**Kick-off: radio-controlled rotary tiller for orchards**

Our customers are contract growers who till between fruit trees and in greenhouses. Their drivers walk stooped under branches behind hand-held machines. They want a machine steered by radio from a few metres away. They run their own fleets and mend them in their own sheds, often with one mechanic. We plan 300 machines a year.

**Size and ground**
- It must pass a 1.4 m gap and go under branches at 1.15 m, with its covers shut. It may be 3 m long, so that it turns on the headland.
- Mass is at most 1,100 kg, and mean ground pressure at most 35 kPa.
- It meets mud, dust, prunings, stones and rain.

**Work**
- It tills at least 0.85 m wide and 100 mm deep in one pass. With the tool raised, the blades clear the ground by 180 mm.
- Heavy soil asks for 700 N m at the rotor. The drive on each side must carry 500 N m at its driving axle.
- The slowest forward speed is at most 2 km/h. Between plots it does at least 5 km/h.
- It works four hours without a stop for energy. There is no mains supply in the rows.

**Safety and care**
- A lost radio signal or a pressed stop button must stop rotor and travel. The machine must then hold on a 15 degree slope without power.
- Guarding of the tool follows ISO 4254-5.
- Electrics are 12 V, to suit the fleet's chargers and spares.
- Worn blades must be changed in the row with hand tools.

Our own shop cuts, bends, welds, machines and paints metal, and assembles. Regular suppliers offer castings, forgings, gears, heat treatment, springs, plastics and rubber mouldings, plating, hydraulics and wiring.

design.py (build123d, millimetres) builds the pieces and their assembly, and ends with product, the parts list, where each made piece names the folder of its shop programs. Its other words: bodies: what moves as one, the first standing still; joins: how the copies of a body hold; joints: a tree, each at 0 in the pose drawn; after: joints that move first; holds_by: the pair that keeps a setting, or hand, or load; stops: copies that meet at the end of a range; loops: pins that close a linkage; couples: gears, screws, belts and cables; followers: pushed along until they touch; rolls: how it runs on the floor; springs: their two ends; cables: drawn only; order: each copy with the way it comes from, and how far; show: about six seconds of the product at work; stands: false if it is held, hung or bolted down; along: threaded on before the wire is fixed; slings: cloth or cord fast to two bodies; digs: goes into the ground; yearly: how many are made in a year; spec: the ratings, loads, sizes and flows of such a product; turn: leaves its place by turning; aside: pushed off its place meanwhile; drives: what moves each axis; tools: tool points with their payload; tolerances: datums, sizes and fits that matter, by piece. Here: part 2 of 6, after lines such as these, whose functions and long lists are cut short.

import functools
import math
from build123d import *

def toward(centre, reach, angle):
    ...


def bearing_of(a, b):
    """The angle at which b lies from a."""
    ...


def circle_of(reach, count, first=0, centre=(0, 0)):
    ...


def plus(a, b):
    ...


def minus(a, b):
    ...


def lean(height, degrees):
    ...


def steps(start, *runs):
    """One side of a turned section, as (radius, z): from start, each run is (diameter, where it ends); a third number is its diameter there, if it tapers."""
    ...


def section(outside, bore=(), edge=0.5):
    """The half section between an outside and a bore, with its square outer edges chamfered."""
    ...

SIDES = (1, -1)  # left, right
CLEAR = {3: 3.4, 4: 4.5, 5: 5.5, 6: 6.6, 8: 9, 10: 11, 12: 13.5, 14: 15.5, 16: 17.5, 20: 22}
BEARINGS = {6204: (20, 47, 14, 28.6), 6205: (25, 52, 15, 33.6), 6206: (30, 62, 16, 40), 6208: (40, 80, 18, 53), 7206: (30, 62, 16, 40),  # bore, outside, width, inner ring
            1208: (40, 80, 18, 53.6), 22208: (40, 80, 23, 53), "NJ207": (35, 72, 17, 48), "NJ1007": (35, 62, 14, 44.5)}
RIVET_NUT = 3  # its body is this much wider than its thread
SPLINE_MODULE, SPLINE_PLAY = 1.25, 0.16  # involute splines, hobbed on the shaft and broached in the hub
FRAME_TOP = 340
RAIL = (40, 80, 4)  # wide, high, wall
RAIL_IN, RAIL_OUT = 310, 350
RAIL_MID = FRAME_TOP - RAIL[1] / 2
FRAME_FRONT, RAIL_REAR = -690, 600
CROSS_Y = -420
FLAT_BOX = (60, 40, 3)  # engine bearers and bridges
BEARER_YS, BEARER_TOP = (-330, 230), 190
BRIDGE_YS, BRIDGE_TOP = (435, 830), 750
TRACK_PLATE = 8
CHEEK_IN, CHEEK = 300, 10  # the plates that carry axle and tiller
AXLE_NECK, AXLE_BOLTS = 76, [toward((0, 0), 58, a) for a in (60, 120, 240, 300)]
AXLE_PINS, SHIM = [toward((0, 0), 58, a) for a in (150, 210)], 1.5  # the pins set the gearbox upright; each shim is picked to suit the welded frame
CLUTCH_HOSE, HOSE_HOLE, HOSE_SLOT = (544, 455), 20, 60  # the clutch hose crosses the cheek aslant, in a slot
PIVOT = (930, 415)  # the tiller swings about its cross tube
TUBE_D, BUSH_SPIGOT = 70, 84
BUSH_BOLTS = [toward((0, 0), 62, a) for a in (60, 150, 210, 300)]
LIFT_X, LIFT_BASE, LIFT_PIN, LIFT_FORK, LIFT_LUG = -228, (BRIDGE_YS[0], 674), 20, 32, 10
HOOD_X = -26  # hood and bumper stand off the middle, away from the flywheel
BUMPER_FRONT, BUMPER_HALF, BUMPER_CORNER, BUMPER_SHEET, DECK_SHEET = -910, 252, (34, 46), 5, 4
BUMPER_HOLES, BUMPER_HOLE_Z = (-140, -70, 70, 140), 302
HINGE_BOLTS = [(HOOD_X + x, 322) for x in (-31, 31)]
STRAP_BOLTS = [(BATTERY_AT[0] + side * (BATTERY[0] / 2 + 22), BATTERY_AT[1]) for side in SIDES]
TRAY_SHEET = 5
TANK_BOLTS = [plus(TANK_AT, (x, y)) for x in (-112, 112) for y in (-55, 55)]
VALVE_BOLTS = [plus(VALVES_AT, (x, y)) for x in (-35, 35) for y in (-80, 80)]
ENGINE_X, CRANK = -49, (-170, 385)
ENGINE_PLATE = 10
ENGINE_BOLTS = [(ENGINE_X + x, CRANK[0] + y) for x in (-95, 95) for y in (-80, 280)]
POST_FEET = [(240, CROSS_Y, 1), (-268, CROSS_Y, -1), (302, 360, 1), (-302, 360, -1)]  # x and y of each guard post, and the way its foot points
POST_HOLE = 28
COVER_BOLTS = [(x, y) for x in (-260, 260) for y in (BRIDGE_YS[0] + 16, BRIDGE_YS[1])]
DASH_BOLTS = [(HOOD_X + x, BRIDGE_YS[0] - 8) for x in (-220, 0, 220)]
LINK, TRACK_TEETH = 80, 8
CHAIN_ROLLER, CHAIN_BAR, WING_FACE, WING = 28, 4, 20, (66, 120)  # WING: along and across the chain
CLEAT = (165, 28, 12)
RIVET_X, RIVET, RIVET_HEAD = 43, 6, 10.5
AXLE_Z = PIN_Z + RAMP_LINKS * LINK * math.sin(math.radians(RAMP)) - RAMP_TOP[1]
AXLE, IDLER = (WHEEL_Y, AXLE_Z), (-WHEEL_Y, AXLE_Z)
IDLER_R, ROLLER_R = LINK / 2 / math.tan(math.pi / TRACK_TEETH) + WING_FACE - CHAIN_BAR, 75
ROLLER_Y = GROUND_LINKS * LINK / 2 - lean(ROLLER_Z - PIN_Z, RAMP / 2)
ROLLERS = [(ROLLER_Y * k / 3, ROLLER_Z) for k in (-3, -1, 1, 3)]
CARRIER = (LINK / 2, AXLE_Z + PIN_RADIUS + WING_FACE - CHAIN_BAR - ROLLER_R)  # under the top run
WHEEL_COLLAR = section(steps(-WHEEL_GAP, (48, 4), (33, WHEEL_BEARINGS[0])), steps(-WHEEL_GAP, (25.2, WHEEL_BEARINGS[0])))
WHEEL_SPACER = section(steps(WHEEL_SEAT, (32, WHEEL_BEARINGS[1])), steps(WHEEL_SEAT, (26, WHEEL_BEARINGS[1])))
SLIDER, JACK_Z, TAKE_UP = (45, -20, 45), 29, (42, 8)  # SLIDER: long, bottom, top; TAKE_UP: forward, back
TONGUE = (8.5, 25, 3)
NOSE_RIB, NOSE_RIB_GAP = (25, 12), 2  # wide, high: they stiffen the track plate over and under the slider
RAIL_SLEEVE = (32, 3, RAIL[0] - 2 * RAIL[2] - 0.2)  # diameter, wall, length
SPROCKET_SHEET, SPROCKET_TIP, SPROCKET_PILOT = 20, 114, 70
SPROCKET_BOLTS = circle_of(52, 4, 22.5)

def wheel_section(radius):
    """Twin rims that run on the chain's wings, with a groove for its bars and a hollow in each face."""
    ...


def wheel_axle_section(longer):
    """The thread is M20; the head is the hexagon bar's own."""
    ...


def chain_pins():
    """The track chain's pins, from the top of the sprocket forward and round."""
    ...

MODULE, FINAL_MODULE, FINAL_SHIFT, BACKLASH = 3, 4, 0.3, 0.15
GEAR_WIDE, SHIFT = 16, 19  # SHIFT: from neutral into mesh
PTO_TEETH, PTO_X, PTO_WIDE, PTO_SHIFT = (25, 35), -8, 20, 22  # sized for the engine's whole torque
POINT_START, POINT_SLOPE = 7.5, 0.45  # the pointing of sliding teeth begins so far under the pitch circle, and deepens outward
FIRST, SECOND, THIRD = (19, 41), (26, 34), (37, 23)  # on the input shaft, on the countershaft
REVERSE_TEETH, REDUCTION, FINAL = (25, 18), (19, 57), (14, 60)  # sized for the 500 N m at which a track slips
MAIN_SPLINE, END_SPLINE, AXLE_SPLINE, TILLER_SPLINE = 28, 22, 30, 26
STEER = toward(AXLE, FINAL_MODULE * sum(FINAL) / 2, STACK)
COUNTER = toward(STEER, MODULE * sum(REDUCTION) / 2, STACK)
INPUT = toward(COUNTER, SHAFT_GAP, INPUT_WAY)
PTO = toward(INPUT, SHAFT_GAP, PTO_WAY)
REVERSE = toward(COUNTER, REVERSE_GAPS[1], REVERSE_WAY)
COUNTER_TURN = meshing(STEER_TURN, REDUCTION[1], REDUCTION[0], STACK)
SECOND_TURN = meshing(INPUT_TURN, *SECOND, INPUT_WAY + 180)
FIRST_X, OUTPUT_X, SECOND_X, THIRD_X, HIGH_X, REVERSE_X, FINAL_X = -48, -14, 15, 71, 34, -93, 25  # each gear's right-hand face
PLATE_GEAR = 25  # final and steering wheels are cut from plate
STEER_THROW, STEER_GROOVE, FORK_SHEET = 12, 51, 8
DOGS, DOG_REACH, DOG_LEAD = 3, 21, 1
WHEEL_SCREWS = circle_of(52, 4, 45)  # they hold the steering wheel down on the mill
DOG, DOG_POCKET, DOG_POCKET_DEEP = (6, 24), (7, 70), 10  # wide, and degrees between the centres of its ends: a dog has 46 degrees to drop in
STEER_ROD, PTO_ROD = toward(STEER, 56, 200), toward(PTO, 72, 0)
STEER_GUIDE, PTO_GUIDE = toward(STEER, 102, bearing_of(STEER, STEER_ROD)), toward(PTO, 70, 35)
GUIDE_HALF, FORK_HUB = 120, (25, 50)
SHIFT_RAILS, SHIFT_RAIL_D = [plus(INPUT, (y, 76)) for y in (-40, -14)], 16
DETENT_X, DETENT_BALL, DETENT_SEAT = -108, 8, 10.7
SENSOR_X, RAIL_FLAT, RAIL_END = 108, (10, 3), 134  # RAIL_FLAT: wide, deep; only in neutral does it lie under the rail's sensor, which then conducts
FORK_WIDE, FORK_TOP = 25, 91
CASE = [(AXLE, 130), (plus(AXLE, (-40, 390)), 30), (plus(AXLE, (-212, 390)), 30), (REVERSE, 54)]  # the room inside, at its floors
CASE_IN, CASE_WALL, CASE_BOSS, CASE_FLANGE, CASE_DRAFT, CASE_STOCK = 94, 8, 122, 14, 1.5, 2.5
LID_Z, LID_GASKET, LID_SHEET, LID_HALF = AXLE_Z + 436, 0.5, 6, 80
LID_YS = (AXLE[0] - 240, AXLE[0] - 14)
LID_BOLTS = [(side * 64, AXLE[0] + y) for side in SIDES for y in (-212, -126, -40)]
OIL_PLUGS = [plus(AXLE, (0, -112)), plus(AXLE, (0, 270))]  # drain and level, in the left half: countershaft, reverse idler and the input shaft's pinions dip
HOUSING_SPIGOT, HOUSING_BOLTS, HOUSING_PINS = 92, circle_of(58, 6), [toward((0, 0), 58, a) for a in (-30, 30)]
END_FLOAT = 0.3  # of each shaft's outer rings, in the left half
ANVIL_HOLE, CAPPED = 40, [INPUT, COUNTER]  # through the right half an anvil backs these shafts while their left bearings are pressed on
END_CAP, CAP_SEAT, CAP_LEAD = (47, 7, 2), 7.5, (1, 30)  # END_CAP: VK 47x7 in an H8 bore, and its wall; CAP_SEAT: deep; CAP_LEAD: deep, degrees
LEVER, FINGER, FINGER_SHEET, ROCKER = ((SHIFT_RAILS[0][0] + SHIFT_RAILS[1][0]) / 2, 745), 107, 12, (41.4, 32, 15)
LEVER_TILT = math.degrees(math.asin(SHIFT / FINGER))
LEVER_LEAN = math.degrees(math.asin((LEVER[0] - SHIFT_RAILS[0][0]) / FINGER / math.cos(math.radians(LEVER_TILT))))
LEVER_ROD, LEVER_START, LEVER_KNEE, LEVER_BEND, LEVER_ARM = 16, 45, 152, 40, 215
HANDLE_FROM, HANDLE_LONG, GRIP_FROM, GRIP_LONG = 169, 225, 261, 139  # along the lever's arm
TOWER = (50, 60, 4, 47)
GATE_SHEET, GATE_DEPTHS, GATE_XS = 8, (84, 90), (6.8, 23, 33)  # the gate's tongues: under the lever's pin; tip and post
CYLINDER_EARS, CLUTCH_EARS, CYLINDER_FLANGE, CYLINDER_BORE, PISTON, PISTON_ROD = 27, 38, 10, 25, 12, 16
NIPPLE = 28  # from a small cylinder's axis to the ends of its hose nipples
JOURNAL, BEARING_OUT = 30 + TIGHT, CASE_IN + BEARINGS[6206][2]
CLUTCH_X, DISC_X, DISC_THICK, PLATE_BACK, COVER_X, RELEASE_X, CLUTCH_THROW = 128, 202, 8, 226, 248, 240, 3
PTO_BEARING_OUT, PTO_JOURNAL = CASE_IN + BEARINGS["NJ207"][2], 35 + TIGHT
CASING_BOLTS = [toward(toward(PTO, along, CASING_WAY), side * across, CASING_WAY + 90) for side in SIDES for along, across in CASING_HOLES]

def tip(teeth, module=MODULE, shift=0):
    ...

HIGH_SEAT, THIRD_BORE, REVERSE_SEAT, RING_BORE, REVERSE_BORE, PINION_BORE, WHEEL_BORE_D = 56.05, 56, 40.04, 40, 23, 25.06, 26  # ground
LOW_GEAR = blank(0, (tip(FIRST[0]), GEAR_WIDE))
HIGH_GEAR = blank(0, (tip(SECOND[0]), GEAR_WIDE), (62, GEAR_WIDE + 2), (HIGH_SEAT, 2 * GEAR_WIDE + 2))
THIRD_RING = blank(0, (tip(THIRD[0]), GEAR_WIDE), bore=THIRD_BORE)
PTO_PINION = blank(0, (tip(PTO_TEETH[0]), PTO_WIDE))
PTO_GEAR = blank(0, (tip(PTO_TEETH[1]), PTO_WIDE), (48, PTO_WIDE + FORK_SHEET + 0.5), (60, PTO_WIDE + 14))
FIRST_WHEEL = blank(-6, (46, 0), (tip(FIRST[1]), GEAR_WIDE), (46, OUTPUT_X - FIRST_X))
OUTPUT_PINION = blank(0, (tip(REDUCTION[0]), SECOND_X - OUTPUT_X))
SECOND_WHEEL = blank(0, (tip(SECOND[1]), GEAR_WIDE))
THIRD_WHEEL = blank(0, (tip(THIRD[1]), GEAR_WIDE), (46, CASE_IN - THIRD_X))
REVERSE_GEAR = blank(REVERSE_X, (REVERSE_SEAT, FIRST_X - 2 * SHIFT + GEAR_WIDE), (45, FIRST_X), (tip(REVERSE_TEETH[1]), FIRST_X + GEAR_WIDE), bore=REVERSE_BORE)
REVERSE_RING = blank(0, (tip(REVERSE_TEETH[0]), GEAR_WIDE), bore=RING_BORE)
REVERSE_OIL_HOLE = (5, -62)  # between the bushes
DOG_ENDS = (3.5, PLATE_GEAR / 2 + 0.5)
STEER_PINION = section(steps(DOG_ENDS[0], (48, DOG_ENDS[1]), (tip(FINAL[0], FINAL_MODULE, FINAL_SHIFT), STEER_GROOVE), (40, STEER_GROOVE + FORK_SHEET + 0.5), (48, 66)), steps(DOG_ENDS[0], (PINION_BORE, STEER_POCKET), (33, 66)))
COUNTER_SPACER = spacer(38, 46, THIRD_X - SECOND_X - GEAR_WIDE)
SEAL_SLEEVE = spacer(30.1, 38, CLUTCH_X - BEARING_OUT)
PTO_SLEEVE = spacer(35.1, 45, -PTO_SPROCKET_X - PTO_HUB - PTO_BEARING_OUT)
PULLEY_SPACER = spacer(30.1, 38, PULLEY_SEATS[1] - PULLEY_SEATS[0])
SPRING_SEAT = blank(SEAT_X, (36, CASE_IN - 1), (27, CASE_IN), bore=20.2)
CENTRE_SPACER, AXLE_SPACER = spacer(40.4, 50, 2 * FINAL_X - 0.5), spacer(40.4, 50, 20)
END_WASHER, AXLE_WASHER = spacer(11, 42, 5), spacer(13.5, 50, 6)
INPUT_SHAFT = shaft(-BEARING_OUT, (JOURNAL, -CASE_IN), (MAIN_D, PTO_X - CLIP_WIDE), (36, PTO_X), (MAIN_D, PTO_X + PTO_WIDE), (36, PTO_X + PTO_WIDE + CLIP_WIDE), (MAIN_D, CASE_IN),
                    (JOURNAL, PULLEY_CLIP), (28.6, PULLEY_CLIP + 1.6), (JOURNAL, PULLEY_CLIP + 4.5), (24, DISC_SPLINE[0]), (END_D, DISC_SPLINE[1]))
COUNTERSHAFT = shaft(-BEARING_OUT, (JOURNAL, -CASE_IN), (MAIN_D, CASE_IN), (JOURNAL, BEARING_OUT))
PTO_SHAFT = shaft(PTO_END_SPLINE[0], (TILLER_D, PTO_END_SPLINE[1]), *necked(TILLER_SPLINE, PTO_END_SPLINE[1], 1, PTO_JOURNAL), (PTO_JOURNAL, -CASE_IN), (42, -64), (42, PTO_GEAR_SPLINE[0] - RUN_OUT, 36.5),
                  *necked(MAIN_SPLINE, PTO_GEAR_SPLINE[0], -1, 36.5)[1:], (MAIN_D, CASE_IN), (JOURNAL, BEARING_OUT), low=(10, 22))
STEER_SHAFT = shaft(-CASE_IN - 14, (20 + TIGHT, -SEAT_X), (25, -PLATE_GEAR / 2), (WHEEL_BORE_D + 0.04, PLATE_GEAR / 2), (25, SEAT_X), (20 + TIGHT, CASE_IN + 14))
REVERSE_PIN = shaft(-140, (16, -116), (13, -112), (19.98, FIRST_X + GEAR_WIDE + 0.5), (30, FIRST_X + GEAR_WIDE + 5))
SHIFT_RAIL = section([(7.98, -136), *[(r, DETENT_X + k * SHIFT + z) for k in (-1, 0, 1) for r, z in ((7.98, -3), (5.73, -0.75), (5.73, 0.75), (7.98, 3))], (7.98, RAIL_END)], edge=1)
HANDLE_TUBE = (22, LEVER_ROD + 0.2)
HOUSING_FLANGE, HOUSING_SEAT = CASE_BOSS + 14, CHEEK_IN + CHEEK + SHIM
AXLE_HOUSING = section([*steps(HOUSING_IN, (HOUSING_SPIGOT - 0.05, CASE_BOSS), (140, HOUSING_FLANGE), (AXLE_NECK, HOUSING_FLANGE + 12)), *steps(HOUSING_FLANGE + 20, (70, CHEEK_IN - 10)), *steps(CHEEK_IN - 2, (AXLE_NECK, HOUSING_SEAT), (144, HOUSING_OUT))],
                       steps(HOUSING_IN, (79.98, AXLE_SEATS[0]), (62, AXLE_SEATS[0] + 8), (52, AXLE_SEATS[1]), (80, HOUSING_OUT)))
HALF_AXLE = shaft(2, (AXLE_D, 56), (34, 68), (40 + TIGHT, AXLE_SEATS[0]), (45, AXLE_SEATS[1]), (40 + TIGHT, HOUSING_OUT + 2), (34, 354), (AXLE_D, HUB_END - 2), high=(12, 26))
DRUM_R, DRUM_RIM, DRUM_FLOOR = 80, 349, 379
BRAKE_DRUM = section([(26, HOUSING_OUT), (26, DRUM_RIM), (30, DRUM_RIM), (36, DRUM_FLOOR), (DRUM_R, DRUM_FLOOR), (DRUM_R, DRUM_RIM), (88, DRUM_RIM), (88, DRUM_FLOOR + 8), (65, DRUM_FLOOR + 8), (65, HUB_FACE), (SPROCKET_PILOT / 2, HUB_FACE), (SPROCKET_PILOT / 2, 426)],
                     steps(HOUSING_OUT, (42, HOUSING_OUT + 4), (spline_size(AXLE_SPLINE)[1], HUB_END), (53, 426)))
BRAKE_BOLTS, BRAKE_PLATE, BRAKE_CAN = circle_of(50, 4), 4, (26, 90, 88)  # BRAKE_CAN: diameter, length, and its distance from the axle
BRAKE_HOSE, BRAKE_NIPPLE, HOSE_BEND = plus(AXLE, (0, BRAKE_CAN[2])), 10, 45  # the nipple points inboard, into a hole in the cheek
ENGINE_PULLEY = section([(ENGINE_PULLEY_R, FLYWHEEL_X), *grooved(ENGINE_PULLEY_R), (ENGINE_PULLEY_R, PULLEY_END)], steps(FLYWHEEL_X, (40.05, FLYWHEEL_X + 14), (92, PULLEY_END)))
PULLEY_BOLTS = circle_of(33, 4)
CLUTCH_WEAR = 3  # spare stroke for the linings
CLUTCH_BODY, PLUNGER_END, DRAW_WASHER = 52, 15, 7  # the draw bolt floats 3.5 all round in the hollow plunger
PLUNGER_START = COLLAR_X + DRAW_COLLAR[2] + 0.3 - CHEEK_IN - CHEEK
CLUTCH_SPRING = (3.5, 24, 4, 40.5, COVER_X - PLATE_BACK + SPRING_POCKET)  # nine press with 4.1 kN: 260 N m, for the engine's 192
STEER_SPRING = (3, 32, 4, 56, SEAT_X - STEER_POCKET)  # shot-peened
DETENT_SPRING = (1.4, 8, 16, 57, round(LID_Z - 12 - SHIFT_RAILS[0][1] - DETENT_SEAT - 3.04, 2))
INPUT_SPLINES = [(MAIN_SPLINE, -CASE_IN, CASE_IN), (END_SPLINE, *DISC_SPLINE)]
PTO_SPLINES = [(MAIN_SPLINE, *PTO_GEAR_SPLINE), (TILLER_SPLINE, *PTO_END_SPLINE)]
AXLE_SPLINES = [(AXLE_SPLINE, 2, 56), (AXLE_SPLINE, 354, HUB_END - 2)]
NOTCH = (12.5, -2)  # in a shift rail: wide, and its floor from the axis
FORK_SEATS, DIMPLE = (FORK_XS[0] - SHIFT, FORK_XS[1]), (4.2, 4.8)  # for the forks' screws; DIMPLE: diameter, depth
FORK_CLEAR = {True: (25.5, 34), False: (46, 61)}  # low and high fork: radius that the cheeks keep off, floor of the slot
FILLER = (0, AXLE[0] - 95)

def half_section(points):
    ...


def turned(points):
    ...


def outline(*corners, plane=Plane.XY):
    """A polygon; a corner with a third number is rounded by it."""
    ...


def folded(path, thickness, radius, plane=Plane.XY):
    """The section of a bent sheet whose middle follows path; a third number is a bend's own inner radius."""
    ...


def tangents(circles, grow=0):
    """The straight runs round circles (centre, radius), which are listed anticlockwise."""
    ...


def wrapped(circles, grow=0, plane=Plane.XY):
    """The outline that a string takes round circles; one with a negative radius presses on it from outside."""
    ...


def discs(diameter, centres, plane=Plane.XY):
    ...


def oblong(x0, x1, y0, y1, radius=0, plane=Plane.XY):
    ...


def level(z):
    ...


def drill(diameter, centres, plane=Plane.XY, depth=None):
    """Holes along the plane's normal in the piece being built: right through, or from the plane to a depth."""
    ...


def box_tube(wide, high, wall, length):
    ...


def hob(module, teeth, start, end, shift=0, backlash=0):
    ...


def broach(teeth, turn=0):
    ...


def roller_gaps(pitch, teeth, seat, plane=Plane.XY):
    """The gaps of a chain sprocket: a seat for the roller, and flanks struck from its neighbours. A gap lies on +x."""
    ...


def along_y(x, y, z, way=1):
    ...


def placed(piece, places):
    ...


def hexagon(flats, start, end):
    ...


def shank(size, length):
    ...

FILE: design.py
@functools.cache
def make_cap_screw(size, length):
    """ISO 4762."""
    with BuildPart() as screw:
        revolve(half_section(section(steps(0, ({3: 5.5, 4: 7, 6: 10, 8: 13}[size], size)), edge=0.05 * size)), Axis.Z)
        revolve(shank(size, length), Axis.Z)
        with BuildSketch(level(size)):
            RegularPolygon(0.4 * size, 6, major_radius=False)
        extrude(amount=-0.55 * size, mode=Mode.SUBTRACT)
    return screw.part


def make_ring(bore, outside, high, edge=0):
    """A washer, a lip seal, or a coil spring at its fitted length."""
    return turned(section(steps(0, (outside, high)), steps(0, (bore, high)), edge))


def rivet_nut_seats(size, places):
    """Countersunk holes through a tube's wall; z points outward from its face."""
    r = (size + RIVET_NUT) / 2
    add(placed(turned([(0, -8), (r, -8), (r, -1), (r + 1, 0), (0, 0)]), places), mode=Mode.SUBTRACT)


def make_rivet_nut(size, wall):
    """As set, with its bulge behind the wall."""
    r, start = (size + RIVET_NUT) / 2, -wall - 3
    end = start - 1.25 * size
    return turned([(size / 2, end), (r, end), (r, start), (r + 1.5, 1 + start), (r + 1.5, -wall), (r, -wall), (r, -1), (r + 1, 0), (r - 1, 0), (r - 1, start), (size / 2, start)])


def make_grommet(hole, sheet):
    return turned(section(steps(-2, (1.15 * hole, 0), (hole, sheet), (1.15 * hole, sheet + 2)), steps(-2, (hole - 6, sheet + 2))))


def make_dowel(diameter, length):
    """ISO 2338."""
    return turned(section(steps(0, (diameter, length))))


def make_inner_ring(number):
    """With its raceway."""
    bore, _, wide, ring = BEARINGS[number]
    return turned(section(steps(0, (ring, wide / 4), (ring - 3, 0.75 * wide), (ring, wide)), steps(0, (bore, wide)), 0.6))


def make_outer_ring(number):
    """With its balls or rollers, set back from the faces."""
    _, outside, wide, ring = BEARINGS[number]
    return turned(section(steps(0, (outside, wide)), steps(0, (outside - 8, 0.5), (ring + 0.5, wide / 4 + 0.04), (ring - 2.96, 0.75 * wide - 0.04), (ring + 0.5, wide - 0.5), (outside - 8, wide)), 0.6))


def make_circlip(groove, outside, thickness, mouth):
    """DIN 471 with a narrow mouth, DIN 6799 with a wide one."""
    with BuildPart() as clip:
        with BuildSketch():
            Circle(outside / 2)
            Circle(groove / 2, mode=Mode.SUBTRACT)
            Rectangle(outside, mouth, align=(Align.MIN, Align.CENTER), mode=Mode.SUBTRACT)
        extrude(amount=thickness)
    return clip.part


# Frame


def make_side_rail(side):
    start = FRAME_FRONT + RAIL[0]
    post = next((x + way * POST_HOLE, y) for x, y, way in POST_FEET[2:] if x * side > 0)
    with BuildPart() as rail:
        add(box_tube(*RAIL, RAIL_REAR - start))
        drill(25, [(RAIL_MID - CARRIER[1], CARRIER[0] - start)], Plane.YZ)
        rivet_nut_seats(8, [along_y(post[0] - side * (RAIL_IN + RAIL[0] / 2), -RAIL[1] / 2, post[1] - start, -1)])
    return rail.part


def make_rail_sleeve():
    """Keeps the carrier roller's axle from crushing the rail; it is pushed in from the open end, and tacked through the holes."""
    outside, wall, long = RAIL_SLEEVE
    return make_ring(outside - 2 * wall, outside, long)


def make_front_member():
    with BuildPart() as member:
        add(box_tube(*RAIL, 2 * RAIL_OUT))
        drill(6, [(0, RAIL_OUT)], Plane.XZ, RAIL[1])  # vent
    return member.part


def make_cross_member():
    with BuildPart() as member:
        add(box_tube(*RAIL, 2 * RAIL_IN))
        rivet_nut_seats(8, [along_y(0, RAIL[1] / 2, RAIL_IN + x + way * POST_HOLE) for x, _, way in POST_FEET[:2]])
        drill(6, [(0, RAIL_IN)], Plane.XZ, RAIL[1])  # vent
    return member.part


def make_engine_bearer():
    with BuildPart() as bearer:
        add(box_tube(*FLAT_BOX, 2 * RAIL_OUT))
        drill(6, [(0, RAIL_OUT)], Plane.XZ, FLAT_BOX[1])  # vent
    return bearer.part


def make_front_bridge():
    with BuildPart() as bridge:
        add(box_tube(*FLAT_BOX, 2 * CHEEK_IN))
        rivet_nut_seats(6, [along_y(y - BRIDGE_YS[0], FLAT_BOX[1] / 2, CHEEK_IN + x) for x, y in [*COVER_BOLTS[::2], *DASH_BOLTS]])
    return bridge.part


def make_rear_bridge():
    with BuildPart() as bridge:
        add(box_tube(*FLAT_BOX, 2 * CHEEK_IN))
        rivet_nut_seats(6, [along_y(0, FLAT_BOX[1] / 2, CHEEK_IN + x) for x, _ in COVER_BOLTS[1::2]])
    return bridge.part


def make_engine_plate():
    with BuildPart() as plate:
        with BuildSketch():
            add(oblong(ENGINE_X - 125, ENGINE_X + 116, BEARER_YS[0] - 20, BEARER_YS[1] + 20, 10))
            add(oblong(ENGINE_X - 60, ENGINE_X + 60, CRANK[0] - 100, CRANK[0] + 330, 30), mode=Mode.SUBTRACT)
            with Locations(*ENGINE_BOLTS):
                SlotCenterToCenter(40, CLEAR[14], rotation=90, mode=Mode.SUBTRACT)  # the belts are tensioned here
        extrude(amount=ENGINE_PLATE)
    return plate.part


def make_track_plate():
    top, nose = FRAME_TOP - 8, IDLER[0] - 95
    with BuildPart() as plate:
        with BuildSketch():
            add(outline((nose, top, 50), (nose, 195, 70), (-ROLLER_Y - 15, 50, 50), (ROLLER_Y + 15, 50, 50), (RAIL_REAR + 10, 110, 30), (RAIL_REAR + 10, top, 5)))
            add(discs(45, [CARRIER]))
            add(oblong(IDLER[0] - SLIDER[0] / 2 - TAKE_UP[0], IDLER[0] + SLIDER[0] / 2 + TAKE_UP[1], AXLE_Z - 12.7, AXLE_Z + 12.7, 1), mode=Mode.SUBTRACT)
            for y0, y1 in ((-560, -385), (-275, -20), (20, 175), (285, 470)):
                add(oblong(y0, y1, 145, 235, 30), mode=Mode.SUBTRACT)
        extrude(amount=TRACK_PLATE)
        drill(25.2, [*ROLLERS, CARRIER])
    return plate.part


def make_upper_nose_rib():
    foot = AXLE_Z + SLIDER[2] + NOSE_RIB_GAP
    with BuildPart() as rib:
        extrude(oblong(IDLER[0] - 60, FRAME_FRONT, foot, foot + NOSE_RIB[1]), amount=NOSE_RIB[0])
    return rib.part


def make_lower_nose_rib():
    top, floor = AXLE_Z + SLIDER[1] - NOSE_RIB_GAP, FRAME_TOP - RAIL[1]
    with BuildPart() as rib:
        extrude(outline((IDLER[0] - 70, top), (IDLER[0] - 70, top - NOSE_RIB[1]), (FRAME_FRONT + 70, top - NOSE_RIB[1]), (FRAME_FRONT + 90, floor), (FRAME_FRONT + 4, floor), (FRAME_FRONT + 4, top, 2)), amount=NOSE_RIB[0])
    return rib.part


def make_cheek():
    """Axle and tiller slide into its two slots from behind."""
    front, rear, floor = BRIDGE_YS[0] - FLAT_BOX[0] / 2, BRIDGE_YS[1] + FLAT_BOX[0] / 2, FRAME_TOP - RAIL[1]
    with BuildPart() as cheek:
        with BuildSketch():
            add(outline((front, BRIDGE_TOP), (front, floor, 10), (590, floor, 30), (665, 195, 30), (790, 195, 30), (790, 315), (PIVOT[0] + 58, 345, 20), (PIVOT[0] + 58, 490, 20), (rear, 540, 60), (rear, BRIDGE_TOP)))
            for centre, wide in ((AXLE, AXLE_NECK + 0.4), (PIVOT, TUBE_D + 2)):
                with Locations(plus(centre, (60, 0))):
                    SlotCenterToCenter(120, wide, mode=Mode.SUBTRACT)
            with Locations(CLUTCH_HOSE):
                SlotOverall(HOSE_SLOT, HOSE_HOLE, rotation=90, mode=Mode.SUBTRACT)
        extrude(amount=CHEEK)
        drill(BUSH_SPIGOT + 0.3, [PIVOT])
        drill(CLEAR[12], [plus(AXLE, p) for p in AXLE_BOLTS])
        drill(10, [plus(PIVOT, p) for p in BUSH_BOLTS])
        drill(8, [plus(AXLE, p) for p in AXLE_PINS])
        drill(HOSE_HOLE, [BRAKE_HOSE])
        drill(CLUTCH_BODY + 1, [INPUT])
        drill(6, circle_of(CLUTCH_EARS, 2, centre=INPUT))
    return cheek.part


def make_axle_shim():
    """It is pushed in from behind, between cheek and axle housing."""
    with BuildPart() as shim:
        with BuildSketch():
            Circle(72)
            with Locations((-60, 0)):
                SlotCenterToCenter(120, AXLE_NECK + 0.4, mode=Mode.SUBTRACT)
        extrude(amount=SHIM)
        drill(CLEAR[12], AXLE_BOLTS)
    return shim.part


def make_lift_lug():
    with BuildPart() as lug:
        extrude(outline(*[plus(LIFT_BASE, p) + (20,) for p in ((-26, -26), (26, -26))], *[(LIFT_BASE[0] + y, BRIDGE_TOP - FLAT_BOX[1]) for y in (26, -26)]), amount=LIFT_LUG)
        drill(LIFT_PIN + 0.2, [LIFT_BASE])
    return lug.part


def bumper_path(inset):
    half, front = BUMPER_HALF - inset, BUMPER_FRONT + inset
    left = [(half, FRAME_FRONT), (half, front + BUMPER_CORNER[1]), (half - BUMPER_CORNER[0], front)]
    return [(HOOD_X - x, y) for x, y in left] + [(HOOD_X + x, y) for x, y in left[::-1]]


def make_bumper():
    with BuildPart() as bumper:
        extrude(folded(bumper_path(BUMPER_SHEET / 2), BUMPER_SHEET, 6, level(FRAME_TOP - RAIL[1])), amount=RAIL[1] - DECK_SHEET, dir=(0, 0, 1))
        drill(12, [(HOOD_X + x, BUMPER_HOLE_Z) for x in BUMPER_HOLES], Plane.XZ)
        drill(CLEAR[8], HINGE_BOLTS, Plane.XZ)
        extrude(oblong(IDLER[0] - 75, FRAME_FRONT + 20, 200, AXLE_Z + 26, 12, Plane.YZ), amount=400, both=True, mode=Mode.SUBTRACT)  # room for the idlers' nuts
    return bumper.part


def make_bumper_deck():
    with BuildPart() as deck:
        extrude(outline(*bumper_path(1)), amount=DECK_SHEET)
        drill(CLEAR[8], STRAP_BOLTS)
    return deck.part


def make_tray():
    with BuildPart() as tray:
        extrude(oblong(-285, 200, FRAME_FRONT + 22, CROSS_Y - 5, 10), amount=TRAY_SHEET)
        extrude(oblong(-300, -255, CROSS_Y - 22, CROSS_Y + 20, 5), amount=TRAY_SHEET, mode=Mode.SUBTRACT)
        drill(CLEAR[8], [*TANK_BOLTS, *VALVE_BOLTS])
    return tray.part


# Tracks


def link_places():
    """Each link starts at a pin; its x runs along the chain, its y into the loop, its z across."""
    pins = chain_pins()
    return [Pos(*a) * Rot(0, 0, bearing_of(a, b)) for a, b in zip(pins, pins[1:] + pins[:1])]


def rivet_section(play=0.0):
    """DIN 661, countersunk in the cleat and closed flush in the wing; z = 0 where the two meet."""
    shank, top = RIVET / 2 + play, CLEAT[2] - 0.4
    return [(0, -CHAIN_BAR), (shank + 1.5, -CHAIN_BAR), (shank, 1.5 - CHAIN_BAR), (shank, top - RIVET_HEAD / 2 + shank), (RIVET_HEAD / 2, top), (0, top)]


def make_track_rivet():
    return turned(rivet_section())


def make_track_chain():
    """Offset-bar conveyor chain with a wing bent out from each bar."""
    half, step = CHAIN_ROLLER / 2, CHAIN_BAR + 0.5
    with BuildPart() as link:
        Cylinder(half, CHAIN_ROLLER - 1)
        Cylinder(6, CHAIN_ROLLER + 2 * step + 2 * CHAIN_BAR + 2)
        for start, end, z in ((0, LINK / 2 - 8, half), (LINK / 2 + 8, LINK, half + step)):
            with BuildSketch(level(z), level(-z - CHAIN_BAR)):
                with Locations(((start + end) / 2, 0)):
                    SlotCenterToCenter(end - start, CHAIN_ROLLER - 2)
            extrude(amount=CHAIN_BAR)
        for side in SIDES:
            extrude(oblong(LINK / 2 - 10, LINK / 2 + 10, -WING_FACE + 1, half - 2, plane=level(side * (half + 1))), amount=side * 6.5)
            wing = [(-half + 0.5, side * (half + 1)), (-WING_FACE, side * (half + 1), 4), (-WING_FACE, side * WING[1] / 2), (CHAIN_BAR - WING_FACE, side * WING[1] / 2), (CHAIN_BAR - WING_FACE, side * (half + 7.5)), (-half + 0.5, side * (half + 7.5))]
            extrude(outline(*wing, plane=Plane.YZ.offset(LINK / 2)), amount=WING[0] / 2, both=True)
        with Locations(*[Pos(LINK * k / 4, -WING_FACE, side * RIVET_X) * Rot(90, 0, 0) for k in (1, 3) for side in SIDES]):
            add(make_track_rivet(), mode=Mode.SUBTRACT)
    with BuildPart() as chain:
        add(placed(link.solid(), link_places()))
        extrude(discs(2 * SPROCKET_TIP + 1, [AXLE]), amount=half - 0.4, both=True, mode=Mode.SUBTRACT)  # round the sprocket the rollers are cut back to its tips
        with BuildSketch():
            add(discs(2 * SPROCKET_TIP + 3, [AXLE]))
            add(outline(AXLE, *(toward(AXLE, 200, a) for a in (-48, 20, 93))), mode=Mode.INTERSECT)
            add(discs(2 * SPROCKET_TIP + 0.02, [AXLE]), mode=Mode.SUBTRACT)
        extrude(amount=half + 1, both=True)
    return chain.part


def cleat_blank():
    long, wide, high = CLEAT
    with BuildPart() as cleat:
        with BuildSketch(Plane.YZ):
            with BuildLine():
                ThreePointArc((-wide / 2, 0), (0, high), (wide / 2, 0))
                Line((wide / 2, 0), (-wide / 2, 0))
            make_face()
        extrude(amount=long / 2, both=True)
        end = long / 2 - lean(high + 1, 7)
        extrude(outline((-long / 2, 0), (long / 2, 0), (end, high + 1, 3), (-end, high + 1, 3), plane=Plane.XZ), amount=wide, both=True, mode=Mode.INTERSECT)
    return cleat.part


def make_cleat():
    with BuildPart() as cleat:
        add(cleat_blank())
        with Locations(*[(side * RIVET_X, 0) for side in SIDES]):
            add(turned([*rivet_section(0.1)[:-1], (RIVET_HEAD / 2 + 1, CLEAT[2] + 0.6), (0, CLEAT[2] + 0.6)]), mode=Mode.SUBTRACT)
    return cleat.part


def make_track_roller():
    return turned(wheel_section(ROLLER_R))


def make_idler():
    return turned(wheel_section(IDLER_R))


def wheel_axle(longer):
    with BuildPart() as axle:
        revolve(half_section(wheel_axle_section(longer)), Axis.Z)
        with BuildSketch():
            RegularPolygon(15, 6, major_radius=False)
        extrude(amount=200, both=True, mode=Mode.INTERSECT)
    return axle.part


def make_roller_axle():
    return wheel_axle(0)


def make_idler_axle():
    return wheel_axle(RAIL[0])


def make_wheel_collar():
    return turned(WHEEL_COLLAR)


def make_wheel_spacer():
    return turned(WHEEL_SPACER)


def make_idler_slider():
    """Its two tongues run in the track plate's slot; the jack bolt bears on the front member."""
    long, bottom, top = SLIDER
    with BuildPart() as slider:
        extrude(oblong(-long / 2, long / 2, bottom, top), amount=RAIL[0])
        for end in (-long / 2, long / 2 - TONGUE[0]):
            extrude(oblong(end, end + TONGUE[0], -TONGUE[1] / 2, TONGUE[1] / 2, plane=level(RAIL[0])), amount=TONGUE[2])
        drill(25, [(0, 0)])
        drill(12, [(JACK_Z, RAIL[0] / 2)], Plane.YZ)
    return slider.part


def make_track_sprocket():
    with BuildPart() as sprocket:
        extrude(discs(2 * SPROCKET_TIP, [(0, 0)]), amount=SPROCKET_SHEET)
        extrude(roller_gaps(LINK, TRACK_TEETH, CHAIN_ROLLER / 2 + 0.2), amount=SPROCKET_SHEET, dir=(0, 0, 1), mode=Mode.SUBTRACT)
        drill(SPROCKET_PILOT + 0.3, [(0, 0)])
        drill(14, SPROCKET_BOLTS)
    return sprocket.part


# Gearbox


def along_run(run, share):
    return tuple(a + (b - a) * share for a, b in zip(run[0], run[1]))


def flange_holes():
    """The bolts and the dowels that join the case's halves."""
    rear, _, front, under = tangents(CASE, 22)
    belly = [toward(AXLE, CASE[0][1] + 22, under[2] + (rear[2] - under[2]) % 360 * k / 3) for k in (1, 2)]
    bolts = [*(along_run(rear, f) for f in (0, 0.33, 0.66, 1)), *(along_run(front, f) for f in (0.1, 0.9)), *(along_run(under, f) for f in (0.15, 0.57, 1)), *belly]
    return bolts, [along_run(rear, 0.16), along_run(front, 0.5)]


def ear_pad(centre, turn, plane):
    with BuildSketch(plane) as pad:
        with Locations(centre):
            SlotCenterToCenter(2 * CYLINDER_EARS, 40, rotation=turn)
    return pad.sketch


def case_cylinders(side):
    """Where a half carries a cylinder, and how its ears lie."""
    return [(STEER_ROD, bearing_of(STEER, STEER_ROD) - 90), (PTO_ROD, -90)][: 1 + (side > 0)]


@functools.cache
def case_room():
    """What the core keeps free: the room, and the window under the lid."""
    deep = CASE_IN + CASE_STOCK
    with BuildPart() as room:
        extrude(wrapped(CASE, lean(deep, CASE_DRAFT), level(-CASE_STOCK)), amount=deep, taper=CASE_DRAFT)
        fillet(room.edges().group_by(Axis.Z)[-1], 4)
        extrude(outline((LID_YS[0] + 16, -10), (LID_YS[1] - 24, -10), (LID_YS[1] - 26, 46, 12), (LID_YS[0] + 18, 46, 12), plane=Plane((0, LID_Z - 30, 0), (1, 0, 0), (0, -1, 0))), amount=50, dir=(0, 1, 0))
    return room.part


def case_bosses(side):
    return [(AXLE, 73), (STEER, 34), (COUNTER, 41), (INPUT, 41), *([(PTO, 41), *((plug, 16) for plug in OIL_PLUGS)] if side > 0 else [(PTO, 45), (REVERSE, 21)])]


def case_pads(side):
    """Each raised pad is wrapped round these places."""
    return [SHIFT_RAILS, (STEER, STEER_GUIDE), (PTO, PTO_GUIDE), *[(INPUT, REVERSE), (PTO, *CASING_BOLTS[2:], *CASING_BOLTS[1::-1])] * (side < 0)]


@functools.cache
def case_block(side):
    """The outside of a half as cast, with its stock; z runs outward from the joint face."""
    floor, top = CASE_IN + CASE_WALL, LID_Z + 5
    joint, wall, boss = level(-CASE_STOCK), level(floor - 1), CASE_BOSS + CASE_STOCK - floor + 1
    with BuildPart() as case:
        extrude(wrapped(CASE, CASE_WALL + 2, joint), amount=floor + CASE_STOCK, taper=CASE_DRAFT)
        fillet(case.edges().group_by(Axis.Z)[-1], 6)
        extrude(wrapped(CASE, 32, joint), amount=CASE_FLANGE + CASE_STOCK, taper=CASE_DRAFT)
        extrude(oblong(0, 1000, top - 1, top + 50, plane=joint), amount=CASE_FLANGE + CASE_STOCK, taper=-CASE_DRAFT, mode=Mode.SUBTRACT)
        extrude(oblong(LID_YS[0] - 2, LID_YS[1] + 2, LID_Z - 36, top, 3, joint), amount=LID_HALF + CASE_STOCK, taper=CASE_DRAFT)
        for centre, radius in case_bosses(side):
            extrude(discs(2 * radius, [centre], wall), amount=boss, taper=2)
        for centre, turn in case_cylinders(side):
            extrude(ear_pad(centre, turn, wall), amount=boss, taper=2)
        for near in case_pads(side):
            extrude(wrapped([(centre, 16) for centre in near], plane=wall), amount=boss, taper=2)
        extrude(oblong(SHIFT_RAILS[0][0] - 15, SHIFT_RAILS[1][0] + 15, SHIFT_RAILS[0][1], top - 0.5, 3, joint), amount=CASE_BOSS + 2 * CASE_STOCK, taper=1)  # holds the detents, or the neutral sensors
    return case.part


def case_seats(side):
    """Each bore of a half: its centre, and its steps from the inside as (diameter, where it ends). The outer rings slide in."""
    play, through = END_FLOAT * (side > 0), CASE_BOSS
    blind = [(62, BEARING_OUT + play), (54, BEARING_OUT + 2)]
    sealed = [blind[0], (52, BEARING_OUT + 7), (42, through)] if side > 0 else [(72, PTO_BEARING_OUT), (62, PTO_BEARING_OUT + 8), (50, through)]
    capped = [*blind, (ANVIL_HOLE, through)]
    seats = [(AXLE, [(HOUSING_SPIGOT, through)]), (STEER, [(47, CASE_IN + 14 + play), (40, CASE_IN + 16)]), (COUNTER, blind if side > 0 else capped), (INPUT, sealed if side > 0 else capped), (PTO, blind if side > 0 else sealed)]
    return seats + [(REVERSE, [(20, 112), (17, through)])] * (side < 0)


def case_half(side):
    bolts, dowels = flange_holes()
    lid = Plane((0, LID_Z, 0), (1, 0, 0), (0, -1, 0))
    with BuildPart() as case:
        add(case_block(side))
        add(case_room(), mode=Mode.SUBTRACT)
        extrude(oblong(0, 1000, 0, LID_Z), amount=CASE_BOSS, mode=Mode.INTERSECT)
        for centre, bores in case_seats(side):
            for diameter, end in bores:
                drill(diameter, [centre], level(CASE_IN - 1), end - CASE_IN + 1)
        drill(SHIFT_RAIL_D, [*SHIFT_RAILS, STEER_GUIDE, PTO_GUIDE])
        drill(8, [plus(AXLE, p) for p in HOUSING_PINS])
        drill(10, [plus(AXLE, p) for p in HOUSING_BOLTS])
        for centre, turn in case_cylinders(side):
            drill(PISTON_ROD + 1, [centre])
            drill(6, circle_of(CYLINDER_EARS, 2, turn, centre))
        drill(CLEAR[8] if side > 0 else 8, bolts, depth=CASE_FLANGE)
        drill(8, dowels, depth=CASE_FLANGE)
        drill(8, [(y, x) for x, y in LID_BOLTS[:3]], lid, 24)
        if side > 0:
            drill(16, OIL_PLUGS)
            drill(11, [(y, SENSOR_X) for y, _ in SHIFT_RAILS], lid, LID_Z - SHIFT_RAILS[0][1])
            drill(12, [(y, SENSOR_X) for y, _ in SHIFT_RAILS], lid, 20)
        else:
            drill(8, CASING_BOLTS)
            with Locations(*[(*centre, CASE_BOSS) for centre in CAPPED]):
                CounterSinkHole(END_CAP[0] / 2, END_CAP[0] / 2 + lean(*CAP_LEAD), CAP_SEAT, 2 * CAP_LEAD[1])
            drill(8.5, [(y, -DETENT_X) for y, _ in SHIFT_RAILS], lid, LID_Z - SHIFT_RAILS[0][1])
            drill(10, [(y, -DETENT_X) for y, _ in SHIFT_RAILS], lid, 15)
            mirror(about=Plane.XY, mode=Mode.REPLACE)
    return case.part


def make_left_case():
    return case_half(1)


def make_right_case():
    return case_half(-1)


def make_end_cap():
    """A steel cup in a rubber skin; z = 0 at its open rim."""
    diameter, wide, wall = END_CAP
    return turned(section(steps(0, (diameter, wide)), steps(0, (diameter - 2 * wall, wide - wall), (0, wide))))


def make_lid_gasket():
    with BuildPart() as gasket:
        extrude(oblong(-LID_HALF, LID_HALF, *LID_YS, 8), amount=LID_GASKET)
        extrude(oblong(-46, 46, LID_YS[0] + 16, LID_YS[1] - 24, 10), amount=LID_GASKET, mode=Mode.SUBTRACT)
        drill(CLEAR[8], LID_BOLTS)
    return gasket.part


def make_gearbox_lid():
    """Its window stops the gear lever."""
    below = LEVER[1] - LID_Z - LID_GASKET
    x, y = (half / math.cos(math.radians(swing)) + lean(below, swing) + 0.3 for half, swing in ((10, LEVER_TILT), (FINGER_SHEET / 2, LEVER_LEAN)))
    with BuildPart() as lid:
        extrude(oblong(-LID_HALF, LID_HALF, *LID_YS, 8), amount=LID_SHEET)
        extrude(oblong(-x, x, LEVER[0] - y, LEVER[0] + y), amount=LID_SHEET, mode=Mode.SUBTRACT)
        drill(CLEAR[8], LID_BOLTS)
        drill(CLEAR[16], [FILLER])
    return lid.part


def make_gate_tongue():
    """Two of them make the gate an H: the finger crosses from rail to rail only in neutral, and can never push both."""
    (tip_x, inner, outer), (upper, lower), lid = GATE_XS, (LEVER[1] - depth for depth in GATE_DEPTHS), LID_Z + LID_GASKET
    with BuildPart() as tongue:
        extrude(outline((tip_x, upper, 1), (tip_x, lower, 1), (outer, lower, 3), (outer, lid), (inner, lid), (inner, upper, 1)), amount=GATE_SHEET / 2, both=True)
    return tongue.part


def pointing(teeth):
    """Where the groove in each gap starts."""
    return MODULE * teeth / 2 - POINT_START, POINT_START + MODULE + 3


def point_teeth(teeth, z, way):
    """A 90 degree cutter runs down and outward through each gap of the face at z, and leaves the teeth with pointed ends."""
    start, long = pointing(teeth)
    half = 8 / math.sqrt(1 - POINT_SLOPE**2)
    groove = extrude(outline((0, z), (half, z + 8 * way), (-half, z + 8 * way), plane=Plane.YZ.offset(start)), math.hypot(long, long * POINT_SLOPE), (1, 0, -way * POINT_SLOPE), mode=Mode.PRIVATE)
    add([Rot(0, 0, (k + 0.5) * 360 / teeth) * groove for k in range(teeth)], mode=Mode.SUBTRACT)

def gear(profile, teeth, start=0, wide=GEAR_WIDE, spline=MAIN_SPLINE, spline_turn=0, pointed=()):
    """pointed: the faces (1: the upper) that lead into mesh."""
    with BuildPart() as wheel:
        revolve(half_section(profile), Axis.Z)
        hob(MODULE, teeth, start, start + wide, backlash=BACKLASH)
        for way in pointed:
            point_teeth(teeth, start + wide * (way > 0), way)
        if spline:
            broach(spline, spline_turn)
    return wheel.part


def make_low_gear():
    return gear(LOW_GEAR, FIRST[0], pointed=SIDES)


def make_high_gear():
    return gear(HIGH_GEAR, SECOND[0], pointed=[-1])


def make_third_ring():
    return gear(THIRD_RING, THIRD[0], spline=None, pointed=[1])


def make_pto_pinion():
    return gear(PTO_PINION, PTO_TEETH[0], wide=PTO_WIDE, pointed=[-1])


def make_pto_gear():
    return gear(PTO_GEAR, PTO_TEETH[1], wide=PTO_WIDE, pointed=[1])


def make_first_wheel():
    return gear(FIRST_WHEEL, FIRST[1], pointed=[-1])


def make_output_pinion():
    return gear(OUTPUT_PINION, REDUCTION[0], wide=SECOND_X - OUTPUT_X)


def make_second_wheel():
    return gear(SECOND_WHEEL, SECOND[1], spline_turn=COUNTER_TURN - SECOND_TURN, pointed=[1])


def make_third_wheel():
    return gear(THIRD_WHEEL, THIRD[1], pointed=[-1])


def make_reverse_gear():
    with BuildPart() as wheel:
        add(gear(REVERSE_GEAR, REVERSE_TEETH[1], FIRST_X, spline=None))
        drill(REVERSE_OIL_HOLE[0], [(0, REVERSE_OIL_HOLE[1])], Plane.YZ)
    return wheel.part


def make_reverse_ring():
    return gear(REVERSE_RING, REVERSE_TEETH[0], spline=None, pointed=[1])


def steering_wheel_blank():
    with BuildPart() as wheel:
        extrude(discs(tip(REDUCTION[1]), [(0, 0)]), amount=PLATE_GEAR)
        drill(30, circle_of(52, 4))
    return wheel.part


def dog_shapes(wide, swing, plane=Plane.XY):
    """The dogs of a steering pinion, or their pockets."""
    with BuildSketch(plane) as shapes:
        for k in range(DOGS):
            with BuildLine(mode=Mode.PRIVATE) as middle:
                CenterArc((0, 0), DOG_REACH, 360 * k / DOGS - swing / 2, swing)
            SlotArc(middle.wire(), wide)
    return shapes.sketch


def make_steering_wheel():
    """The reduction gear; each pinion's dogs drop into the long pockets of one face."""
    with BuildPart() as wheel:
        add(steering_wheel_blank())
        hob(MODULE, REDUCTION[1], 0, PLATE_GEAR, backlash=BACKLASH)
        drill(WHEEL_BORE_D, [(0, 0)])
        drill(7, WHEEL_SCREWS)
        for floor in (0, PLATE_GEAR - DOG_POCKET_DEEP):
            extrude(dog_shapes(*DOG_POCKET, level(floor)), amount=DOG_POCKET_DEEP, dir=(0, 0, 1), mode=Mode.SUBTRACT)
    return wheel.part


def make_steering_pinion():
    with BuildPart() as pinion:
        revolve(half_section(STEER_PINION), Axis.Z)
        hob(FINAL_MODULE, FINAL[0], DOG_ENDS[1], STEER_GROOVE, FINAL_SHIFT, BACKLASH)
        drill(80, [(0, 0)], depth=DOG_ENDS[1])
        extrude(dog_shapes(*DOG, level(DOG_ENDS[0])), amount=DOG_ENDS[1] - DOG_ENDS[0], dir=(0, 0, 1))
        chamfer(pinion.edges().group_by(Axis.Z)[0], DOG_LEAD)
    return pinion.part


def final_gear_blank():
    with BuildPart() as wheel:
        extrude(discs(tip(FINAL[1], FINAL_MODULE, -FINAL_SHIFT), [(0, 0)]), amount=PLATE_GEAR)
        drill(50, circle_of(70, 6))
    return wheel.part


def make_final_gear():
    with BuildPart() as wheel:
        add(final_gear_blank())
        hob(FINAL_MODULE, FINAL[1], 0, PLATE_GEAR, -FINAL_SHIFT, BACKLASH)
        broach(AXLE_SPLINE)
    return wheel.part


def splined(profile, *splines):
    """A shaft with splines (teeth, from, to)."""
    with BuildPart() as piece:
        revolve(half_section(profile), Axis.Z)
        for teeth, start, end in splines:
            hob(SPLINE_MODULE, teeth, start, end)
    return piece.part


def make_input_shaft():
    return splined(INPUT_SHAFT, *INPUT_SPLINES)


def make_countershaft():
    return splined(COUNTERSHAFT, INPUT_SPLINES[0])


def make_pto_shaft():
    return splined(PTO_SHAFT, *PTO_SPLINES)


def make_half_axle():
    return splined(HALF_AXLE, *AXLE_SPLINES)


def make_steering_shaft():
    return turned(STEER_SHAFT)


def make_reverse_pin():
    return turned(REVERSE_PIN)


def make_counter_spacer():
    return turned(COUNTER_SPACER)


def make_seal_sleeve():
    return turned(SEAL_SLEEVE)


def make_pto_sleeve():
    return turned(PTO_SLEEVE)


def make_pulley_spacer():
    return turned(PULLEY_SPACER)


def make_spring_seat():
    return turned(SPRING_SEAT)


def make_centre_spacer():
    return turned(CENTRE_SPACER)


def make_axle_spacer():
    return turned(AXLE_SPACER)


def make_end_washer():
    return turned(END_WASHER)


def make_axle_washer():
    return turned(AXLE_WASHER)


def coil(sizes):
    wire, outside, _, _, fitted = sizes
    return make_ring(outside - 2 * wire, outside, fitted)


def make_steering_spring():
    return coil(STEER_SPRING)


def make_detent_spring():
    return coil(DETENT_SPRING)


def make_clutch_spring():
    return coil(CLUTCH_SPRING)


def make_detent_ball():
    with BuildPart() as ball:
        Sphere(DETENT_BALL / 2)
    return ball.part


def make_shift_rail():
    with BuildPart() as rail:
        revolve(half_section(SHIFT_RAIL), Axis.Z)
        extrude(oblong(-10, 10, NOTCH[1], 10), amount=NOTCH[0] / 2, both=True, mode=Mode.SUBTRACT)
        extrude(oblong(-10, 10, SHIFT_RAIL_D / 2 - RAIL_FLAT[1], 10, plane=level(SENSOR_X)), amount=RAIL_FLAT[0] / 2, both=True, mode=Mode.SUBTRACT)
        with Locations(*[along_y(0, SHIFT_RAIL_D / 2, z) for z in FORK_SEATS]):
            add(turned([(0, -DIMPLE[1]), (DIMPLE[0] / 2, 0.3 * DIMPLE[0] - DIMPLE[1]), (DIMPLE[0] / 2, 0), (0, 0)]), mode=Mode.SUBTRACT)
    return rail.part


def shift_fork_blank(low):
    clear = FORK_CLEAR[low][0]
    with BuildPart() as fork:
        with BuildSketch():
            add(outline((-55, FORK_TOP, 5), (-55, 61, 5), (-28, 61), (-28, 10), (0, 10), (0, FORK_TOP, 5)))
            Circle(clear, mode=Mode.SUBTRACT)
            Rectangle(200, 2 * (clear - 10), mode=Mode.SUBTRACT)
        extrude(amount=FORK_WIDE)
    return fork.part


def shift_fork(low):
    """It straddles its gear's rim, is screwed to its own rail and slides on the other."""
    own, other = (minus(rail, INPUT) for rail in SHIFT_RAILS[:: 1 if low else -1])
    with BuildPart() as fork:
        add(shift_fork_blank(low))
        extrude(oblong(-60, 10, 0, FORK_CLEAR[low][1], plane=level(FORK_WIDE / 2)), amount=GEAR_WIDE / 2 + 0.2, both=True, mode=Mode.SUBTRACT)
        drill(SHIFT_RAIL_D, [own])
        drill(SHIFT_RAIL_D + 0.5, [other])
        drill(6, [(own[0], FORK_WIDE / 2)], Plane.XZ.offset(-FORK_TOP), FORK_TOP - own[1])
    return fork.part


def make_low_fork():
    return shift_fork(True)


def make_high_fork():
    return shift_fork(False)


def make_set_screw(size, length):
    """ISO 4028, with a dog point."""
    with BuildPart() as screw:
        revolve(half_section(section(steps(-length, (size - 2, size / 2 - length), (size, 0)), edge=0.3)), Axis.Z)
        with BuildSketch():
            RegularPolygon(size / 4, 6, major_radius=False)
        extrude(amount=-size / 2, mode=Mode.SUBTRACT)
    return screw.part


def rod_fork(groove, horn, rod, guide, *more):
    """Its welded hub slides on a guide rail, and keeps its thread in line with the cylinder's rod."""
    with BuildPart() as fork:
        with BuildSketch():
            add(wrapped([((0, 0), groove / 2 + horn), *more, (guide, FORK_HUB[0] / 2 + 6.5)]))
            with Locations((-30, 0)):
                SlotCenterToCenter(60, groove + 0.6, mode=Mode.SUBTRACT)
            add(oblong(-60, -6, -60, 60), mode=Mode.SUBTRACT)
        extrude(amount=FORK_SHEET)
        drill(8, [rod])
        drill(FORK_HUB[0] + 0.2, [guide])
    return fork.part


def make_steering_fork():
    """Its horns are slim enough to pass the final gear's teeth."""
    return rod_fork(40, 4.6, (math.dist(STEER, STEER_ROD), 0), (math.dist(STEER, STEER_GUIDE), 0))


def make_pto_fork():
    return rod_fork(48, 10, minus(PTO_ROD, PTO), minus(PTO_GUIDE, PTO), (minus(PTO_ROD, PTO), 12))


def make_fork_hub():
    return make_ring(SHIFT_RAIL_D, *FORK_HUB)


def make_guide_rail():
    return make_dowel(SHIFT_RAIL_D - 0.04, 2 * GUIDE_HALF)


def make_neutral_sensor():
    """z = 0 is its seat on the case."""
    with BuildPart() as sensor:
        revolve(half_section(section(steps(SHIFT_RAILS[0][1] + SHIFT_RAIL_D / 2 + 1 - LID_Z, (10, -16), (12, 0), (10, 18)))), Axis.Z)
        add(hexagon(17, 0, 6))
    return sensor.part


def cylinder_back(stroke):
    return 26 + PISTON + stroke


def cylinder_ports(stroke):
    return CYLINDER_FLANGE + 7, cylinder_back(stroke) - 8


def make_small_cylinder(stroke):
    """z = 0 is the flange's seat."""
    with BuildPart() as body:
        extrude(cylinder_flange(CYLINDER_EARS, CYLINDER_BORE / 2 + 7), amount=CYLINDER_FLANGE)
        revolve(half_section(section(steps(0, (CYLINDER_BORE + 11, cylinder_back(stroke))))), Axis.Z)
        extrude(discs(10, [(0, z) for z in cylinder_ports(stroke)], Plane.XZ), amount=-NIPPLE)
        drill(CYLINDER_BORE, [(0, 0)], level(12), PISTON + stroke)
        drill(PISTON_ROD + 0.1, [(0, 0)])
        drill(CLEAR[6], circle_of(CYLINDER_EARS, 2))
    return body.part


def cylinder_flange(ears, radius):
    return wrapped([((-ears, 0), 8), ((0, -0.5), radius), ((ears, 0), 8), ((0, 0.5), radius)])


def make_small_rod(stroke, out, fork):
    """It runs right through its cylinder, and is screwed into the fork by the hexagon on its tail."""
    shoulder, tail = fork + FORK_SHEET - CASE_BOSS, cylinder_back(stroke) + out + 2
    with BuildPart() as rod:
        revolve(half_section(section(steps(shoulder - FORK_SHEET, (8, shoulder), (PISTON_ROD, 12 + out), (CYLINDER_BORE - 0.1, 12 + out + PISTON), (PISTON_ROD, tail)))), Axis.Z)
        add(hexagon(13, tail - 1, tail + 9))
    return rod.part


def make_clutch_cylinder():
    """z = 0 is the flange's seat on the cheek."""
    with BuildPart() as body:
        extrude(cylinder_flange(CLUTCH_EARS, CLUTCH_BODY / 2 + 3), amount=CYLINDER_FLANGE)
        revolve(half_section(section(steps(-24, (CLUTCH_BODY, 1)))), Axis.Z)
        extrude(discs(8, [(0, CYLINDER_FLANGE / 2 + 1)], Plane.XZ), amount=NIPPLE + 12)
        revolve(half_section(section(steps(-24, (28.1, -13 - CLUTCH_WEAR), (40, CLUTCH_THROW - 2), (34.1, CYLINDER_FLANGE)), edge=0)), Axis.Z, mode=Mode.SUBTRACT)
        drill(CLEAR[6], circle_of(CLUTCH_EARS, 2))
    return body.part


def make_clutch_plunger():
    return turned(section(steps(PLUNGER_START, (28, -13), (39.9, -2), (34, PLUNGER_END)), steps(PLUNGER_START, (17, PLUNGER_END))))


def make_lever_tower():
    with BuildPart() as tower:
        add(box_tube(*TOWER))
        drill(8.1, [(0, LEVER[1] - LID_Z - LID_GASKET - LID_SHEET)], Plane.YZ)
        drill(16, [(0, LEVER[1] - LID_Z - LID_GASKET - LID_SHEET)], Plane.XZ)  # lets the lever's pin in
    return tower.part


def rocker_blank():
    long, wide, high = ROCKER
    with BuildPart() as rocker:
        extrude(oblong(-long / 2, long / 2, -wide / 2, wide / 2, 3), amount=high / 2, both=True)
        extrude(oblong(-12.5, 12.5, -FINGER_SHEET / 2 - 0.2, FINGER_SHEET / 2 + 0.2), amount=high, both=True, mode=Mode.SUBTRACT)
    return rocker.part


def make_lever_rocker():
    with BuildPart() as rocker:
        add(rocker_blank())
        drill(7.98, [(0, 0)], Plane.YZ)
        drill(7.98, [(0, 0)], Plane.XZ)
    return rocker.part


def make_shift_finger():
    with BuildPart() as finger:
        with BuildSketch():
            add(outline((10, LEVER_START), (-10, LEVER_START), (-10, -60), (-4, 10 - FINGER), (-4, -FINGER), (4, -FINGER), (4, 10 - FINGER), (10, -60)))
            add(discs(12, [(0, -FINGER)]))
            add(oblong(-10, 10, -FINGER - 10, -FINGER - 3.5), mode=Mode.SUBTRACT)
        extrude(amount=FINGER_SHEET / 2, both=True)
        drill(8.1, [(0, 0)])
    return finger.part


def make_gear_lever():
    with BuildPart() as lever:
        with BuildLine() as path:
            FilletPolyline((0, LEVER_START), (0, LEVER_KNEE), toward((0, LEVER_KNEE), LEVER_ARM, -LEVER_TILT), radius=LEVER_BEND)
        sweep(discs(LEVER_ROD, [(0, 0)], Plane.XZ.offset(-LEVER_START)), path.line)
    return lever.part


def make_handle_tube():
    return make_ring(HANDLE_TUBE[1], HANDLE_TUBE[0], HANDLE_LONG)


def make_gaiter():
    """Keeps rain and grit out of the tower; z = 0 is the tower's top."""
    collar = Plane(TOWER_TOP.inverse() * LEVER_PLACE * Pos(0, 80) * Rot(-90, 0, 0))
    with BuildPart() as gaiter:
        for grow, mode in ((2, Mode.ADD), (-0.3, Mode.SUBTRACT)):
            x, y, neck = TOWER[0] / 2 + grow, TOWER[1] / 2 + grow, LEVER_ROD / 2 + grow
            extrude(oblong(-x, x, -y, y, 6 + grow, level(-28)), amount=30, mode=mode)
            loft([oblong(-x, x, -y, y, 6 + grow, level(2)), oblong(-neck, neck, -neck, neck, neck - 0.2, collar)], mode=mode)
            extrude(oblong(-neck, neck, -neck, neck, neck - 0.2, collar), amount=10, mode=mode)
    return gaiter.part


def make_gaiter_clamp():
    with BuildPart() as clamp:
        for grow, mode in ((3, Mode.ADD), (1.8, Mode.SUBTRACT)):
            extrude(oblong(-TOWER[0] / 2 - grow, TOWER[0] / 2 + grow, -TOWER[1] / 2 - grow, TOWER[1] / 2 + grow, 6 + grow, level(-7)), amount=6, mode=mode)
        extrude(oblong(-4, 4, TOWER[1] / 2 + 2.5, TOWER[1] / 2 + 8, 1, level(-8)), amount=8)  # its lock
    return clamp.part


def make_grip():
    ribs = [(d, 10 + 12 * k + z) for k in range(10) for d, z in ((34, 10), (32.5, 12))]
    with BuildPart() as grip:
        revolve(half_section(section(steps(0, (44, 4), (32.5, 10), *ribs, (36, GRIP_LONG)), edge=0.6)), Axis.Z)
        extrude(discs(3, circle_of(17, 8), level(14)), amount=GRIP_LONG - 24, mode=Mode.SUBTRACT)
        drill(21.4, [(0, 0)], depth=HANDLE_FROM + HANDLE_LONG - GRIP_FROM)
    return grip.part


# Half-axles and brakes


def make_axle_housing():
    with BuildPart() as housing:
        revolve(half_section(AXLE_HOUSING), Axis.Z)
        drill(CLEAR[10], HOUSING_BOLTS, level(CASE_BOSS), HOUSING_FLANGE - CASE_BOSS)
        drill(8, HOUSING_PINS, level(CASE_BOSS), HOUSING_FLANGE - CASE_BOSS)
        drill(12, AXLE_BOLTS, level(HOUSING_SEAT), 40)
        drill(8, [*BRAKE_BOLTS, *AXLE_PINS], level(HOUSING_SEAT), 40)
    return housing.part


def make_brake_drum():
    with BuildPart() as drum:
        revolve(half_section(BRAKE_DRUM), Axis.Z)
        broach(AXLE_SPLINE)
        drill(12, SPROCKET_BOLTS)
    return drum.part


def make_brake():
    """Back plate, two lined shoes, their anchor and expander. A spring in the can behind the plate sets the shoes; oil pressure draws it back."""
    with BuildPart() as brake:
        revolve(half_section([(DRUM_R - 0.3, 8), (DRUM_R - 0.3, 37), (73, 37), (73, 24), (62, 24), (62, 20), (73, 20), (73, 8)]), Axis.Z)
        extrude(oblong(-18, 18, -90, 90), amount=40, mode=Mode.SUBTRACT)
        extrude(discs(180, [(0, 0)]), amount=BRAKE_PLATE)
        extrude(oblong(-26, 26, 63, 72), amount=30)
        extrude(oblong(-24, 24, -72, -63), amount=26)
        can, long, reach = BRAKE_CAN
        extrude(discs(can, [(reach, -can / 2 - 1)], Plane.YZ), amount=long / 2, both=True)
        extrude(oblong(-20, 20, reach - 12, reach), amount=-can / 2)
        extrude(discs(10, [(0, reach)], level(-can / 2 - 1)), amount=-can / 2 - BRAKE_NIPPLE)  # hose nipple
        drill(66, [(0, 0)])
        drill(CLEAR[8], BRAKE_BOLTS)
    return brake.part


# Belt drive and main clutch


def make_engine_pulley():
    with BuildPart() as pulley:
        revolve(half_section(ENGINE_PULLEY), Axis.Z)
        drill(CLEAR[10], PULLEY_BOLTS)
    return pulley.part
